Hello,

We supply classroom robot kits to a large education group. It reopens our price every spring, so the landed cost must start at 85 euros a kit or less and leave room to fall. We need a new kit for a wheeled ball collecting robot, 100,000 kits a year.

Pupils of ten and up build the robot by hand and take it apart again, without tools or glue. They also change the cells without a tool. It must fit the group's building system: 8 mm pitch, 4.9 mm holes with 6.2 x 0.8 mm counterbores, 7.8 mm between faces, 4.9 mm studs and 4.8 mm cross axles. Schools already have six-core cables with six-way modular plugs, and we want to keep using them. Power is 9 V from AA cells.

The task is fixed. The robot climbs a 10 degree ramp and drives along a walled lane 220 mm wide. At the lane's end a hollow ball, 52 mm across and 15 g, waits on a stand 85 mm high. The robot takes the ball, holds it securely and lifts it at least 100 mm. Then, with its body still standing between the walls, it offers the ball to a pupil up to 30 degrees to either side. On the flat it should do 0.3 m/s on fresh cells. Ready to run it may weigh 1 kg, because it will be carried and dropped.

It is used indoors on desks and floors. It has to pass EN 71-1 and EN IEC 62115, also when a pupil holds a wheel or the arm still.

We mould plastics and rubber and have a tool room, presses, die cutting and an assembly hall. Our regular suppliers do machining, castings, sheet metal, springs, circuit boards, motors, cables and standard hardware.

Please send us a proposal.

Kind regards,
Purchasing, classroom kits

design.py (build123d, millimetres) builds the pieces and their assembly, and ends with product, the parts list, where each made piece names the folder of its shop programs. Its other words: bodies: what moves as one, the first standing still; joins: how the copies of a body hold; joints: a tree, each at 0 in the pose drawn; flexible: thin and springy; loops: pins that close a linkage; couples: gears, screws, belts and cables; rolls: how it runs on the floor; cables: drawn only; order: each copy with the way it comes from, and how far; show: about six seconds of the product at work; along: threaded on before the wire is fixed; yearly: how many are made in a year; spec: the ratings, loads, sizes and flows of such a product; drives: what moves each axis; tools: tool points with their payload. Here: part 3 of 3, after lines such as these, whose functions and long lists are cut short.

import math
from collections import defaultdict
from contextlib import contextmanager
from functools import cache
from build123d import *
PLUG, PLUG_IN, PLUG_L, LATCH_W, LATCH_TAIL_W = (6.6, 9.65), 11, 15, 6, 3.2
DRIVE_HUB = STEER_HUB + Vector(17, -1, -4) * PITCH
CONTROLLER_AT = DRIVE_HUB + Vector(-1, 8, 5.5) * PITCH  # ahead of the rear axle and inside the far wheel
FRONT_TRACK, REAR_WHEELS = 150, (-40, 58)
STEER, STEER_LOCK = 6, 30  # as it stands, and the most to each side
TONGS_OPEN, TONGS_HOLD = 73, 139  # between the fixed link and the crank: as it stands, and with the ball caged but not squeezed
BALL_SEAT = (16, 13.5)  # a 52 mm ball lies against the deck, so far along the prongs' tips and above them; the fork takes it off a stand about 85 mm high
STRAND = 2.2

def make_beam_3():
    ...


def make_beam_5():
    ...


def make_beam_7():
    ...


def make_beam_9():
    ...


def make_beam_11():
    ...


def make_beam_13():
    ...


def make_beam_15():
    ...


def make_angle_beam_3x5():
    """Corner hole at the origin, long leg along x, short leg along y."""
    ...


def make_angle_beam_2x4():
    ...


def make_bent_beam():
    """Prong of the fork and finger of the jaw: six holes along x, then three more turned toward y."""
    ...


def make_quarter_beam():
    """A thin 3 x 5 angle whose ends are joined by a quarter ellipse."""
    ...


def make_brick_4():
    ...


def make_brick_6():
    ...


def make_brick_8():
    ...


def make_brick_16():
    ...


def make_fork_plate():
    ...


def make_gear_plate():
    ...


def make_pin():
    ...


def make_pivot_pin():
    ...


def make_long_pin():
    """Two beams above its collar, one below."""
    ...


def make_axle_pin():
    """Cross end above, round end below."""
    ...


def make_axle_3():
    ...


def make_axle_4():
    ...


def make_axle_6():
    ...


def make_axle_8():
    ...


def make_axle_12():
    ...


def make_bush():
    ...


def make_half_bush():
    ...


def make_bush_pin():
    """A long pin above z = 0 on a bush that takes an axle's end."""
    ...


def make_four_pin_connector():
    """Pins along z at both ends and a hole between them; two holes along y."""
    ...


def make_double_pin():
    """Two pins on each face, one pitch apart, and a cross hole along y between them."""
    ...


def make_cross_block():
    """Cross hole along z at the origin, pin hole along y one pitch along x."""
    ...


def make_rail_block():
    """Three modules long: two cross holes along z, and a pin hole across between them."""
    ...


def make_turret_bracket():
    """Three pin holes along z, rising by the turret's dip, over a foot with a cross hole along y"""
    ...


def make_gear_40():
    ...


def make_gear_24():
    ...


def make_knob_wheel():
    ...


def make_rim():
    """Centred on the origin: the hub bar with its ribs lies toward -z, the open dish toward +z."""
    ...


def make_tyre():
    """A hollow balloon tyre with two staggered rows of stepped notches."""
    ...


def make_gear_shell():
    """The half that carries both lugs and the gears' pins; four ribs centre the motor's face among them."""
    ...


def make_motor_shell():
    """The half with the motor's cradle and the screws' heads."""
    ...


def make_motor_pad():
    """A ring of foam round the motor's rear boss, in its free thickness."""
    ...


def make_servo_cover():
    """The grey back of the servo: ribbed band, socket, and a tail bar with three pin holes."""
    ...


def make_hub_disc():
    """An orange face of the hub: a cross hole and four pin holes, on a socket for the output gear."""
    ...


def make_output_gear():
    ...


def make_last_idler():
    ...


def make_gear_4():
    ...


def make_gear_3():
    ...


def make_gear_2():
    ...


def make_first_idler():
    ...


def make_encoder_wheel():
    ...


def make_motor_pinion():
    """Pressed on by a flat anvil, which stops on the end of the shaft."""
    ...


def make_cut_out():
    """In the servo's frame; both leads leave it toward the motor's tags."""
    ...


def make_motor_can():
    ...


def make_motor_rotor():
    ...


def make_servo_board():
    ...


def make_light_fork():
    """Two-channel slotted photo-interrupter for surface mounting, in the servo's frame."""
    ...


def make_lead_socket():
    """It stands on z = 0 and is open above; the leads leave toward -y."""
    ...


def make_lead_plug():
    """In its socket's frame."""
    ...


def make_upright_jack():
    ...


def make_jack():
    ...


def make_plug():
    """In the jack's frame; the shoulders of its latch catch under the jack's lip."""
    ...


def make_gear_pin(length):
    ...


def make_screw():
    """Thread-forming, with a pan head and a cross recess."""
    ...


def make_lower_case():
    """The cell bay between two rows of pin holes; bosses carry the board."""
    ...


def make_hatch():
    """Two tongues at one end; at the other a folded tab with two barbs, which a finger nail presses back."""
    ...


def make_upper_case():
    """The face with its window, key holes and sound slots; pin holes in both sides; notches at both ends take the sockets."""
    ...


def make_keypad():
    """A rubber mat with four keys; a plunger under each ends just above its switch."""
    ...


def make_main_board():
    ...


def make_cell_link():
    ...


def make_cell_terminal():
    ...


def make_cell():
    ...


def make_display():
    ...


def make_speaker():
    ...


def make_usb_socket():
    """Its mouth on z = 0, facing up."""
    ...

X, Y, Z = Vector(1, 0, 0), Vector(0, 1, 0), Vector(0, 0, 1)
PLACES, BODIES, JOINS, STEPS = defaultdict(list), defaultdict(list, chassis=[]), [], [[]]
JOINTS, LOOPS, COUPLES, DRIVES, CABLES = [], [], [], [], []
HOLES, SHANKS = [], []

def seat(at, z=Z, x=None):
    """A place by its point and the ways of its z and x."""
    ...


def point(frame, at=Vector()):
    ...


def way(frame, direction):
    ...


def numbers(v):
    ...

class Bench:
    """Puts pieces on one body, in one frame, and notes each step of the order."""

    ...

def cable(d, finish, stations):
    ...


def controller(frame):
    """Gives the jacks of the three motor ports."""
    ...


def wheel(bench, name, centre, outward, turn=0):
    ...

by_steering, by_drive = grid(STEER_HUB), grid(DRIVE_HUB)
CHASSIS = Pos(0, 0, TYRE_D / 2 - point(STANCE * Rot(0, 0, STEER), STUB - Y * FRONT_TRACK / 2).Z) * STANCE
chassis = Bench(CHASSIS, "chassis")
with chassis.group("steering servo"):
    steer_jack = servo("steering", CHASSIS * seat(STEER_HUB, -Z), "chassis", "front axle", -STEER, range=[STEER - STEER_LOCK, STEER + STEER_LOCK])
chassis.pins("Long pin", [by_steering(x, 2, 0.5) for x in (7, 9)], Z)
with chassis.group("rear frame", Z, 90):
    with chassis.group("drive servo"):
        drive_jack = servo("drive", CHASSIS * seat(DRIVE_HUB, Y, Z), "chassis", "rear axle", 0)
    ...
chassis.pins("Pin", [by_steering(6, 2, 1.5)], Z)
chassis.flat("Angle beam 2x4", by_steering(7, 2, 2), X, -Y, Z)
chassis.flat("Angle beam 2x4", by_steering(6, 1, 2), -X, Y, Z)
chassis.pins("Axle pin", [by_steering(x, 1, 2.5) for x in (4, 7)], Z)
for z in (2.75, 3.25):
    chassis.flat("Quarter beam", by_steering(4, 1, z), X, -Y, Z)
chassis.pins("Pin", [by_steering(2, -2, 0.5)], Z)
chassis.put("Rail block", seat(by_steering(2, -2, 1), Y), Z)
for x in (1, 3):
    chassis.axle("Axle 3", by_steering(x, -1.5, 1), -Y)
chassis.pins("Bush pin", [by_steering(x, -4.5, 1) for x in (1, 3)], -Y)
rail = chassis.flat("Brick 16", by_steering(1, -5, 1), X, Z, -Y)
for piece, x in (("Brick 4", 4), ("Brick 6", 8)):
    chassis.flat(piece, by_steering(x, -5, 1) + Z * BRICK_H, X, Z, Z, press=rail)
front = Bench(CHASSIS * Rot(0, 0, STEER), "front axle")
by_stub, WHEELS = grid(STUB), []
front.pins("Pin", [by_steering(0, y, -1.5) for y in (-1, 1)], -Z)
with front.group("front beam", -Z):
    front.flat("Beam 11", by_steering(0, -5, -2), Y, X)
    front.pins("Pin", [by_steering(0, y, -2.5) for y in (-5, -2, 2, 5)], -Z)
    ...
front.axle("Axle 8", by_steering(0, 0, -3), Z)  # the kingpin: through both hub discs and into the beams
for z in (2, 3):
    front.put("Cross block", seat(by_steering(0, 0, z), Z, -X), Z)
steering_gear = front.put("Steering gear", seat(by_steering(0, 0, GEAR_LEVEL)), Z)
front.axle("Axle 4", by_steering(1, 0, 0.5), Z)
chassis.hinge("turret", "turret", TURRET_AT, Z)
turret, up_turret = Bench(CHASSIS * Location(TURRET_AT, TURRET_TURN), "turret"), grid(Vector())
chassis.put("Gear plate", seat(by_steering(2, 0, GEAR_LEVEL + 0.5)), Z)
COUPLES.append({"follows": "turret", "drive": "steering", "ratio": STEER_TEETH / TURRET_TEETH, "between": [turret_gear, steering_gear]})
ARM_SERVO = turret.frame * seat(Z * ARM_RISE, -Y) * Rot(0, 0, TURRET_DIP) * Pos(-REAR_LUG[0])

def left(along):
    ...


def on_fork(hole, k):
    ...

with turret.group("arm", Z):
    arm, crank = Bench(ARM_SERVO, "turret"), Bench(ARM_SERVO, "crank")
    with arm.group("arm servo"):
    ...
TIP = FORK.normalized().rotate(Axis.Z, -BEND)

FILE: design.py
BALL_AT = point(ARM_SERVO, on_fork(10, 1.5) + TIP * BALL_SEAT[0] - left(TIP) * BALL_SEAT[1])

# Rear axle
rear = Bench(CHASSIS, "rear axle")
rear.axle("Axle 12", by_drive(0, -3.75, 0), Y, -Y)
for y in (-2, 2, 5):
    rear.put("Bush", seat(by_drive(0, y, 0), Y), Y * math.copysign(1, y), 60)

# Two cross beams carry the controller, from the drive servo to an upright strut, which is the axle's bearing beside the far wheel
chassis.pins("Long pin", [by_drive(2, 0.5, z) for z in (1, 3)], Y)
chassis.flat("Beam 3", by_drive(2, 1, 1), Z, X, Y)
chassis.flat("Angle beam 3x5", by_drive(2, 2, 4), -Z, -X, Y)
chassis.pins("Pin", [by_drive(x, 2.5, 4) for x in (-2, 0)], Y)
chassis.put("Four-pin connector", seat(by_drive(-1, 3, 4)), Y)
with chassis.group("strut", Y, 40):
    chassis.flat("Angle beam 3x5", by_drive(0, 6, 4), -Z, -X)
    chassis.pins("Pin", [by_drive(x, 5.5, 4) for x in (-2, 0)], -Y)
    chassis.put("Four-pin connector", seat(by_drive(-1, 5, 4)), -Y)
for x in (-2, 0):
    chassis.flat("Beam 11", by_drive(x, 3, 5), Y, X, Z)
rear.put("Half bush", seat(by_drive(0, 6.75, 0), Y), Y)
for y, name in zip(REAR_WHEELS, ("left rear", "right rear")):
    WHEELS.append(["drive", wheel(rear, name, Vector(DRIVE_HUB.X, y, DRIVE_HUB.Z), Y * math.copysign(1, y))])

# The controller pulls off four smooth pins, one side at a time, for a change of cells
chassis.pins("Pivot pin", [by_drive(x, y, 5.5) for x in (-2, 0) for y in (4, 12)], Z)
with chassis.group("controller", Z):
    outputs = controller(CHASSIS * seat(CONTROLLER_AT, Z, -Y))

# The three flat cables, from each servo to its motor port, through points of the chassis
LEADS = [
    (steer_jack, "chassis", [(124, -22, 64), (175, -23, 57), (269, -24, 42), (300, -14, 45), (304, 6, 66), (262, 26, 100), (222, 33, 109)], outputs[0]),
    (arm_jack, "turret", [(102, -42, 134), (140, -48, 123), (190, -40, 110), (235, -27, 89), (256, -2, 66), (256, 30, 62), (244, 46, 92), (216, 48, 108)], outputs[1]),
    (drive_jack, "chassis", [(178, -8, 162), (215, 0, 195), (226, 20, 217), (207, 54, 217), (212, 84, 190), (232, 92, 150), (230, 74, 118), (208, 65, 110)], outputs[2]),
]


def plug_in(jack, body):
    """Puts a plug into the jack; gives where the cable leaves it, its way, and the way of its width."""
    piece, number = jack.split("-")
    place = PLACES[piece][int(number) - 1]
    Bench(place, body).put("Plug", Pos(), Z, 14, snap=jack)
    return point(place, Z * (PLUG_L - PLUG_IN)), way(place, Z), way(place, Y)


for jack, body, route, port in LEADS:
    (start, out, wide), (end, back, last) = plug_in(jack, body), plug_in(port, "chassis")
    spots = [start, *(point(CHASSIS, Vector(at)) for at in route), end]
    ways = [out, *(((b - a).normalized() + (c - b).normalized()).normalized() for a, b, c in zip(spots, spots[1:], spots[2:])), -back]
    widths = [wide]
    for along in ways[1:]:
        widths.append((widths[-1] - along * widths[-1].dot(along)).normalized())
    twist = (widths[-1].get_signed_angle(last, ways[-1]) + 90) % 180 - 90
    widths = [w.rotate(Axis((0, 0, 0), along), twist * k / (len(ways) - 1)) for k, (w, along) in enumerate(zip(widths, ways))]
    for k in (-1, 0, 1):
        cable(STRAND, "black rubber", [("chassis" if n else body, at + w * k * STRAND, along) for n, (at, along, w) in enumerate(zip(spots, ways, widths))])

# A pin snaps into the hole at each end and grips a hole between them with its ridges; an axle grips in each cross hole.
# The snap of a pin at a pivot only holds the link along the pin, and lets it turn
for shank, grip, a, b in SHANKS:
    fits, kind = ("snap", "press") if grip == "ridge" else (grip, grip)
    for holder, hole, at in HOLES:
        if hole == fits and holder != shank and (at - a).length + (at - b).length < (b - a).length + 0.01 and [shank, holder, kind] not in JOINS:
            JOINS.append([shank, holder, kind])

if __name__ == "__main__":
    beam_3 = make_beam_3()
    beam_5 = make_beam_5()
    beam_7 = make_beam_7()
    beam_9 = make_beam_9()
    beam_11 = make_beam_11()
    beam_13 = make_beam_13()
    beam_15 = make_beam_15()
    angle_beam_3x5 = make_angle_beam_3x5()
    angle_beam_2x4 = make_angle_beam_2x4()
    bent_beam = make_bent_beam()
    quarter_beam = make_quarter_beam()
    brick_4 = make_brick_4()
    brick_6 = make_brick_6()
    brick_8 = make_brick_8()
    brick_16 = make_brick_16()
    fork_plate = make_fork_plate()
    gear_plate = make_gear_plate()
    short_pin = make_pin()
    pivot_pin = make_pivot_pin()
    long_pin = make_long_pin()
    axle_pin = make_axle_pin()
    bush_pin = make_bush_pin()
    double_pin = make_double_pin()
    four_pin_connector = make_four_pin_connector()
    axle_3 = make_axle_3()
    axle_4 = make_axle_4()
    axle_6 = make_axle_6()
    axle_8 = make_axle_8()
    axle_12 = make_axle_12()
    full_bush = make_bush()
    half_bush = make_half_bush()
    cross_block = make_cross_block()
    rail_block = make_rail_block()
    turret_bracket = make_turret_bracket()
    gear_40 = make_gear_40()
    gear_24 = make_gear_24()
    knob_wheel = make_knob_wheel()
    wheel_rim = make_rim()
    tyre = make_tyre()
    gear_shell = make_gear_shell()
    motor_shell = make_motor_shell()
    motor_pad = make_motor_pad()
    servo_cover = make_servo_cover()
    hub_disc = make_hub_disc()
    output_gear = make_output_gear()
    last_idler = make_last_idler()
    gear_4 = make_gear_4()
    gear_3 = make_gear_3()
    gear_2 = make_gear_2()
    first_idler = make_first_idler()
    motor_pinion = make_motor_pinion()
    encoder_wheel = make_encoder_wheel()
    servo_board = make_servo_board()
    lower_case = make_lower_case()
    upper_case = make_upper_case()
    hatch = make_hatch()
    keypad = make_keypad()
    main_board = make_main_board()
    cell_link = make_cell_link()
    cell_terminal = make_cell_terminal()
    motor_can = make_motor_can()
    motor_rotor = make_motor_rotor()
    thermal_cut_out = make_cut_out()
    light_fork = make_light_fork()
    lead_socket = make_lead_socket()
    lead_plug = make_lead_plug()
    side_jack = make_jack()
    upright_jack = make_upright_jack()
    plug = make_plug()
    usb_socket = make_usb_socket()
    display = make_display()
    speaker = make_speaker()
    cell = make_cell()
    screw = make_screw()
    gear_pin_8 = make_gear_pin(8)
    gear_pin_12 = make_gear_pin(12)
    gear_pin_16 = make_gear_pin(16)
    assembly = Compound(children=[
        *[place * beam_3 for place in PLACES["Beam 3"]],  # Beam 3
        *[place * beam_5 for place in PLACES["Beam 5"]],  # Beam 5
        *[place * beam_7 for place in PLACES["Beam 7"]],  # Beam 7
        *[place * beam_9 for place in PLACES["Beam 9"]],  # Beam 9
        *[place * beam_11 for place in PLACES["Beam 11"]],  # Beam 11
        *[place * beam_13 for place in PLACES["Beam 13"]],  # Beam 13
        *[place * beam_15 for place in PLACES["Beam 15"]],  # Beam 15
        *[place * beam_3 for place in PLACES["Light beam 3"]],  # Light beam 3
        *[place * angle_beam_3x5 for place in PLACES["Angle beam 3x5"]],  # Angle beam 3x5
        *[place * angle_beam_2x4 for place in PLACES["Angle beam 2x4"]],  # Angle beam 2x4
        *[place * bent_beam for place in PLACES["Bent beam"]],  # Bent beam
        *[place * quarter_beam for place in PLACES["Quarter beam"]],  # Quarter beam
        *[place * brick_4 for place in PLACES["Brick 4"]],  # Brick 4
        *[place * brick_6 for place in PLACES["Brick 6"]],  # Brick 6
        *[place * brick_8 for place in PLACES["Brick 8"]],  # Brick 8
        *[place * brick_16 for place in PLACES["Brick 16"]],  # Brick 16
        *[place * fork_plate for place in PLACES["Fork plate"]],  # Fork plate
        *[place * gear_plate for place in PLACES["Gear plate"]],  # Gear plate
        *[place * short_pin for place in PLACES["Pin"]],  # Pin
        *[place * pivot_pin for place in PLACES["Pivot pin"]],  # Pivot pin
        *[place * long_pin for place in PLACES["Long pin"]],  # Long pin
        *[place * axle_pin for place in PLACES["Axle pin"]],  # Axle pin
        *[place * axle_pin for place in PLACES["Tan axle pin"]],  # Tan axle pin
        *[place * bush_pin for place in PLACES["Bush pin"]],  # Bush pin
        *[place * double_pin for place in PLACES["Double pin"]],  # Double pin
        *[place * four_pin_connector for place in PLACES["Four-pin connector"]],  # Four-pin connector
        *[place * axle_3 for place in PLACES["Axle 3"]],  # Axle 3
        *[place * axle_4 for place in PLACES["Axle 4"]],  # Axle 4
        *[place * axle_6 for place in PLACES["Axle 6"]],  # Axle 6
        *[place * axle_8 for place in PLACES["Axle 8"]],  # Axle 8
        *[place * axle_12 for place in PLACES["Axle 12"]],  # Axle 12
        *[place * axle_6 for place in PLACES["Turret axle"]],  # Turret axle
        *[place * full_bush for place in PLACES["Bush"]],  # Bush
        *[place * half_bush for place in PLACES["Half bush"]],  # Half bush
        *[place * cross_block for place in PLACES["Cross block"]],  # Cross block
        *[place * rail_block for place in PLACES["Rail block"]],  # Rail block
        *[place * turret_bracket for place in PLACES["Turret bracket"]],  # Turret bracket
        *[place * gear_40 for place in PLACES["Steering gear"]],  # Steering gear
        *[place * gear_24 for place in PLACES["Turret gear"]],  # Turret gear
        *[place * knob_wheel for place in PLACES["Knob wheel"]],  # Knob wheel
        *[place * wheel_rim for place in PLACES["Rim"]],  # Rim
        *[place * tyre for place in PLACES["Tyre"]],  # Tyre
        *[place * gear_shell for place in PLACES["Gear shell"]],  # Gear shell
        *[place * motor_shell for place in PLACES["Motor shell"]],  # Motor shell
        *[place * motor_pad for place in PLACES["Motor pad"]],  # Motor pad
        *[place * servo_cover for place in PLACES["Servo cover"]],  # Servo cover
        *[place * hub_disc for place in PLACES["Hub disc"]],  # Hub disc

        *[place * output_gear for place in PLACES["Output gear"]],  # Output gear
        *[place * last_idler for place in PLACES["Last idler"]],  # Last idler
        *[place * gear_4 for place in PLACES["Fourth gear"]],  # Fourth gear
        *[place * gear_3 for place in PLACES["Third gear"]],  # Third gear
        *[place * gear_2 for place in PLACES["Second gear"]],  # Second gear
        *[place * first_idler for place in PLACES["First idler"]],  # First idler
        *[place * motor_pinion for place in PLACES["Motor pinion"]],  # Motor pinion
        *[place * encoder_wheel for place in PLACES["Encoder wheel"]],  # Encoder wheel
        *[place * servo_board for place in PLACES["Servo board"]],  # Servo board
        *[place * lower_case for place in PLACES["Lower case"]],  # Lower case
        *[place * upper_case for place in PLACES["Upper case"]],  # Upper case
        *[place * hatch for place in PLACES["Hatch"]],  # Hatch
        *[place * keypad for place in PLACES["Keypad"]],  # Keypad
        *[place * main_board for place in PLACES["Main board"]],  # Main board
        *[place * cell_link for place in PLACES["Cell link"]],  # Cell link
        *[place * cell_terminal for place in PLACES["Cell terminal"]],  # Cell terminal
        *[place * motor_can for place in PLACES["Motor can"]],  # Motor can
        *[place * motor_rotor for place in PLACES["Motor rotor"]],  # Motor rotor
        *[place * thermal_cut_out for place in PLACES["Thermal cut-out"]],  # Thermal cut-out
        *[place * light_fork for place in PLACES["Light fork"]],  # Light fork
        *[place * lead_socket for place in PLACES["Lead socket"]],  # Lead socket
        *[place * lead_plug for place in PLACES["Lead plug"]],  # Lead plug
        *[place * side_jack for place in PLACES["Jack"]],  # Jack
        *[place * upright_jack for place in PLACES["Upright jack"]],  # Upright jack
        *[place * plug for place in PLACES["Plug"]],  # Plug
        *[place * usb_socket for place in PLACES["USB socket"]],  # USB socket
        *[place * display for place in PLACES["Display"]],  # Display
        *[place * speaker for place in PLACES["Loudspeaker"]],  # Loudspeaker
        *[place * cell for place in PLACES["Cell"]],  # Cell
        *[place * screw for place in PLACES["Screw"]],  # Screw
        *[place * gear_pin_8 for place in PLACES["Gear pin 8"]],  # Gear pin 8
        *[place * gear_pin_12 for place in PLACES["Gear pin 12"]],  # Gear pin 12
        *[place * gear_pin_16 for place in PLACES["Gear pin 16"]],  # Gear pin 16
    ])

DARK, LIGHT, WHITE, BLACK = "#66696c plastic", "#bcc0c4 plastic", "#f2f2f0 plastic", "#17181a plastic"
ORANGE, TAN, YELLOW = "#f07818 plastic", "#dcc690 plastic", "#f2cd37 plastic"
MOTOR = "DC can motor 9 V 8200 rpm 2 A stall, 24 x 18 x 20, knurled shaft"

product = {
    "name": "Wheeled ball collecting robot",
    "yearly": 100000,
    "pieces": {
        "Beam 3": {"folder": "beam_3", "material": "ABS", "finish": DARK},
        "Beam 5": {"folder": "beam_5", "material": "ABS", "finish": DARK},
        "Beam 7": {"folder": "beam_7", "material": "ABS", "finish": DARK},
        "Beam 9": {"folder": "beam_9", "material": "ABS", "finish": DARK},
        "Beam 11": {"folder": "beam_11", "material": "ABS", "finish": DARK},
        "Beam 13": {"folder": "beam_13", "material": "ABS", "finish": DARK},
        "Beam 15": {"folder": "beam_15", "material": "ABS", "finish": DARK},
        "Light beam 3": {"folder": "beam_3", "material": "ABS", "finish": LIGHT},
        "Angle beam 3x5": {"folder": "angle_beam_3x5", "material": "ABS", "finish": DARK},
        "Angle beam 2x4": {"folder": "angle_beam_2x4", "material": "ABS", "finish": DARK},
        "Bent beam": {"folder": "bent_beam", "material": "ABS", "finish": DARK},
        "Quarter beam": {"folder": "quarter_beam", "material": "ABS", "finish": DARK},
        "Brick 4": {"folder": "brick_4", "material": "ABS", "finish": LIGHT},
        "Brick 6": {"folder": "brick_6", "material": "ABS", "finish": LIGHT},
        "Brick 8": {"folder": "brick_8", "material": "ABS", "finish": LIGHT},
        "Brick 16": {"folder": "brick_16", "material": "ABS", "finish": LIGHT},
        "Fork plate": {"folder": "fork_plate", "material": "ABS", "finish": LIGHT},
        "Gear plate": {"folder": "gear_plate", "material": "ABS", "finish": LIGHT},
        "Pin": {"folder": "pin", "material": "acetal (POM)", "finish": BLACK},
        "Pivot pin": {"folder": "pivot_pin", "material": "acetal (POM)", "finish": BLACK},
        "Long pin": {"folder": "long_pin", "material": "acetal (POM)", "finish": BLACK},
        "Axle pin": {"folder": "axle_pin", "material": "acetal (POM)", "finish": LIGHT},
        "Tan axle pin": {"folder": "axle_pin", "material": "acetal (POM)", "finish": TAN},
        "Bush pin": {"folder": "bush_pin", "material": "acetal (POM)", "finish": BLACK},
        "Double pin": {"folder": "double_pin", "material": "acetal (POM)", "finish": BLACK},
        "Four-pin connector": {"folder": "four_pin_connector", "material": "acetal (POM)", "finish": LIGHT},
        "Axle 3": {"folder": "axle_3", "material": "acetal (POM)", "finish": LIGHT},
        "Axle 4": {"folder": "axle_4", "material": "acetal (POM)", "finish": BLACK},
        "Axle 6": {"folder": "axle_6", "material": "acetal (POM)", "finish": BLACK},
        "Axle 8": {"folder": "axle_8", "material": "acetal (POM)", "finish": BLACK},
        "Axle 12": {"folder": "axle_12", "material": "acetal (POM)", "finish": BLACK},
        "Turret axle": {"folder": "axle_6", "material": "acetal (POM)", "finish": LIGHT},
        "Bush": {"folder": "bush", "material": "ABS", "finish": LIGHT},
        "Half bush": {"folder": "half_bush", "material": "ABS", "finish": YELLOW},
        "Cross block": {"folder": "cross_block", "material": "ABS", "finish": LIGHT},
        "Rail block": {"folder": "rail_block", "material": "ABS", "finish": BLACK},
        "Turret bracket": {"folder": "turret_bracket", "material": "ABS", "finish": LIGHT},
        "Steering gear": {"folder": "gear_40", "material": "acetal (POM)", "finish": LIGHT},
        "Turret gear": {"folder": "gear_24", "material": "acetal (POM)", "finish": LIGHT},
        "Knob wheel": {"folder": "knob_wheel", "material": "ABS", "finish": BLACK},
        "Rim": {"folder": "rim", "material": "ABS", "finish": LIGHT},
        "Tyre": {"folder": "tyre", "material": "rubber NR", "finish": "black rubber"},
        "Gear shell": {"folder": "gear_shell", "material": "ABS", "finish": WHITE},
        "Motor shell": {"folder": "motor_shell", "material": "ABS", "finish": WHITE},
        "Motor pad": {"folder": "motor_pad", "material": "foam", "finish": "black rubber"},
        "Servo cover": {"folder": "servo_cover", "material": "ABS", "finish": DARK},
        "Hub disc": {"folder": "hub_disc", "material": "acetal (POM)", "finish": ORANGE},
        "Output gear": {"folder": "output_gear", "material": "acetal (POM)", "finish": WHITE},
        "Last idler": {"folder": "last_idler", "material": "PA6-GF30", "finish": WHITE},
        "Fourth gear": {"folder": "gear_4", "material": "PA6-GF30", "finish": WHITE},
        "Third gear": {"folder": "gear_3", "material": "PA6-GF30", "finish": WHITE},
        "Second gear": {"folder": "gear_2", "material": "PA6-GF30", "finish": WHITE},
        "First idler": {"folder": "first_idler", "material": "PA6-GF30", "finish": WHITE},
        "Motor pinion": {"folder": "motor_pinion", "material": "PA6", "finish": WHITE},
        "Encoder wheel": {"folder": "encoder_wheel", "material": "PA6", "finish": BLACK},
        "Servo board": {"folder": "servo_board", "material": "FR4", "finish": "green"},
        "Lower case": {"folder": "lower_case", "material": "ABS", "finish": DARK},
        "Upper case": {"folder": "upper_case", "material": "ABS", "finish": WHITE},
        "Hatch": {"folder": "hatch", "material": "ABS", "finish": DARK},
        "Keypad": {"folder": "keypad", "material": "silicone", "finish": "grey rubber"},
        "Main board": {"folder": "main_board", "material": "FR4", "finish": "green"},
        "Cell link": {"folder": "cell_link", "material": "phosphor bronze", "finish": "tin", "flexible": True},
        "Cell terminal": {"folder": "cell_terminal", "material": "phosphor bronze", "finish": "tin", "flexible": True},
        "Motor can": {"bought": MOTOR, "material": "steel", "finish": "zinc steel", "grams": 29},
        "Motor rotor": {"bought": MOTOR, "material": "steel", "finish": "steel", "grams": 11},
        "Thermal cut-out": {"bought": "self-resetting thermal cut-out, opens at 80 C, 2 A, 12 x 6 x 3, both leads at one end", "material": "PBT-GF30", "finish": BLACK, "grams": 0.5},
        "Light fork": {"bought": "two-channel slotted photo-interrupter, surface mount", "material": "PC", "finish": BLACK, "grams": 0.2},
        "Lead socket": {"bought": "keyed two-pole socket for boards, 1.2 mm pitch, 2.5 A", "material": "PBT-GF30", "finish": WHITE, "grams": 0.05},
        "Lead plug": {"bought": "keyed two-pole crimp plug, 1.2 mm pitch, 2.5 A", "material": "PBT-GF30", "finish": BLACK, "grams": 0.05},
        "Jack": {"bought": "modular jack 6P6C for boards, side entry", "material": "PBT-GF30", "finish": DARK, "grams": 2.5},
        "Upright jack": {"bought": "modular jack 6P6C for boards, top entry", "material": "PBT-GF30", "finish": DARK, "grams": 2.5},
        "Plug": {"bought": "modular plug 6P6C", "material": "PC", "finish": "clear", "grams": 1.2},
        "USB socket": {"bought": "USB type B socket for boards", "material": "brass", "finish": "nickel", "grams": 3.5},
        "Display": {"bought": "graphic LCD module 100 x 64 dots, 3.3 V", "material": "glass", "finish": "#9aa590 plastic", "grams": 10},
        "Loudspeaker": {"bought": "miniature speaker, 20 mm, 8 ohm, 0.5 W", "material": "steel", "finish": "zinc steel", "grams": 2.5},
        "Cell": {"bought": "CELL AA", "grams": 23},
        "Screw": {"bought": "TAPPING 2.2x9.5"},
        **{f"Gear pin {n}": {"bought": f"ISO2338 1.5x{n}"} for n in (8, 12, 16)},
    },
    "bodies": dict(BODIES),
    "joins": JOINS,
    "joints": JOINTS,
    "loops": LOOPS,
    "couples": COUPLES,
    "drives": DRIVES,
    "tools": [{"on": prong, "at": numbers(BALL_AT), "payload_kg": 0.015}],
    "rolls": {"along": [1, 0, 0], "wheels": WHEELS, "driven_by": "drive"},
    # 9 V, falling to 5.4 V: six AA cells, through the main board's 3 A fuse, reverse guard and soft switch; from that rail, low-dropout regulators give 5 V and 3.3 V at 0.1 A each.
    # Steering, drive and arm motors: one DRV8212 bridge each (1.65 to 11 V; 4 A peak, for 2 A at stall), on cores 1 and 2 of the servo's flat cable.
    # In each servo a self-resetting fuse holds 0.6 A and trips at 1.2 A: the motor works at 0.55 A, and stalls at 1.4 A on the cells.
    # On tired cells it stalls at 0.84 A, below the fuse's trip: a thermal cut-out on the can, in the black lead, opens at 80 C.
    # Their encoders: ground and 5 V on cores 3 and 4, both channels back to the processor's counters on cores 5 and 6.
    # Display and loudspeaker: leads to keyed sockets on the main board. On the escape key the helper holds the processor in reset, which stops the program and lets the three bridges sleep.
    "cables": CABLES,
    "order": STEPS[0],
    "show": [
        {"move": {"drive": -240, "steering": STEER}, "seconds": 1.5},
        {"move": {"arm": TONGS_OPEN - TONGS_HOLD}, "seconds": 1.2},
        {"move": {"drive": 0, "steering": 10}, "seconds": 1.5},
        {"move": {"drive": -120, "steering": -8}, "seconds": 1.2},
        {"move": {"arm": 0}, "seconds": 1},
    ],
    "spec": {"grams": 800, "volts": 9, "loads": [{"on": prong, "newtons": 0.15, "way": [0, 0, -1], "at": numbers(BALL_AT)}]},
}
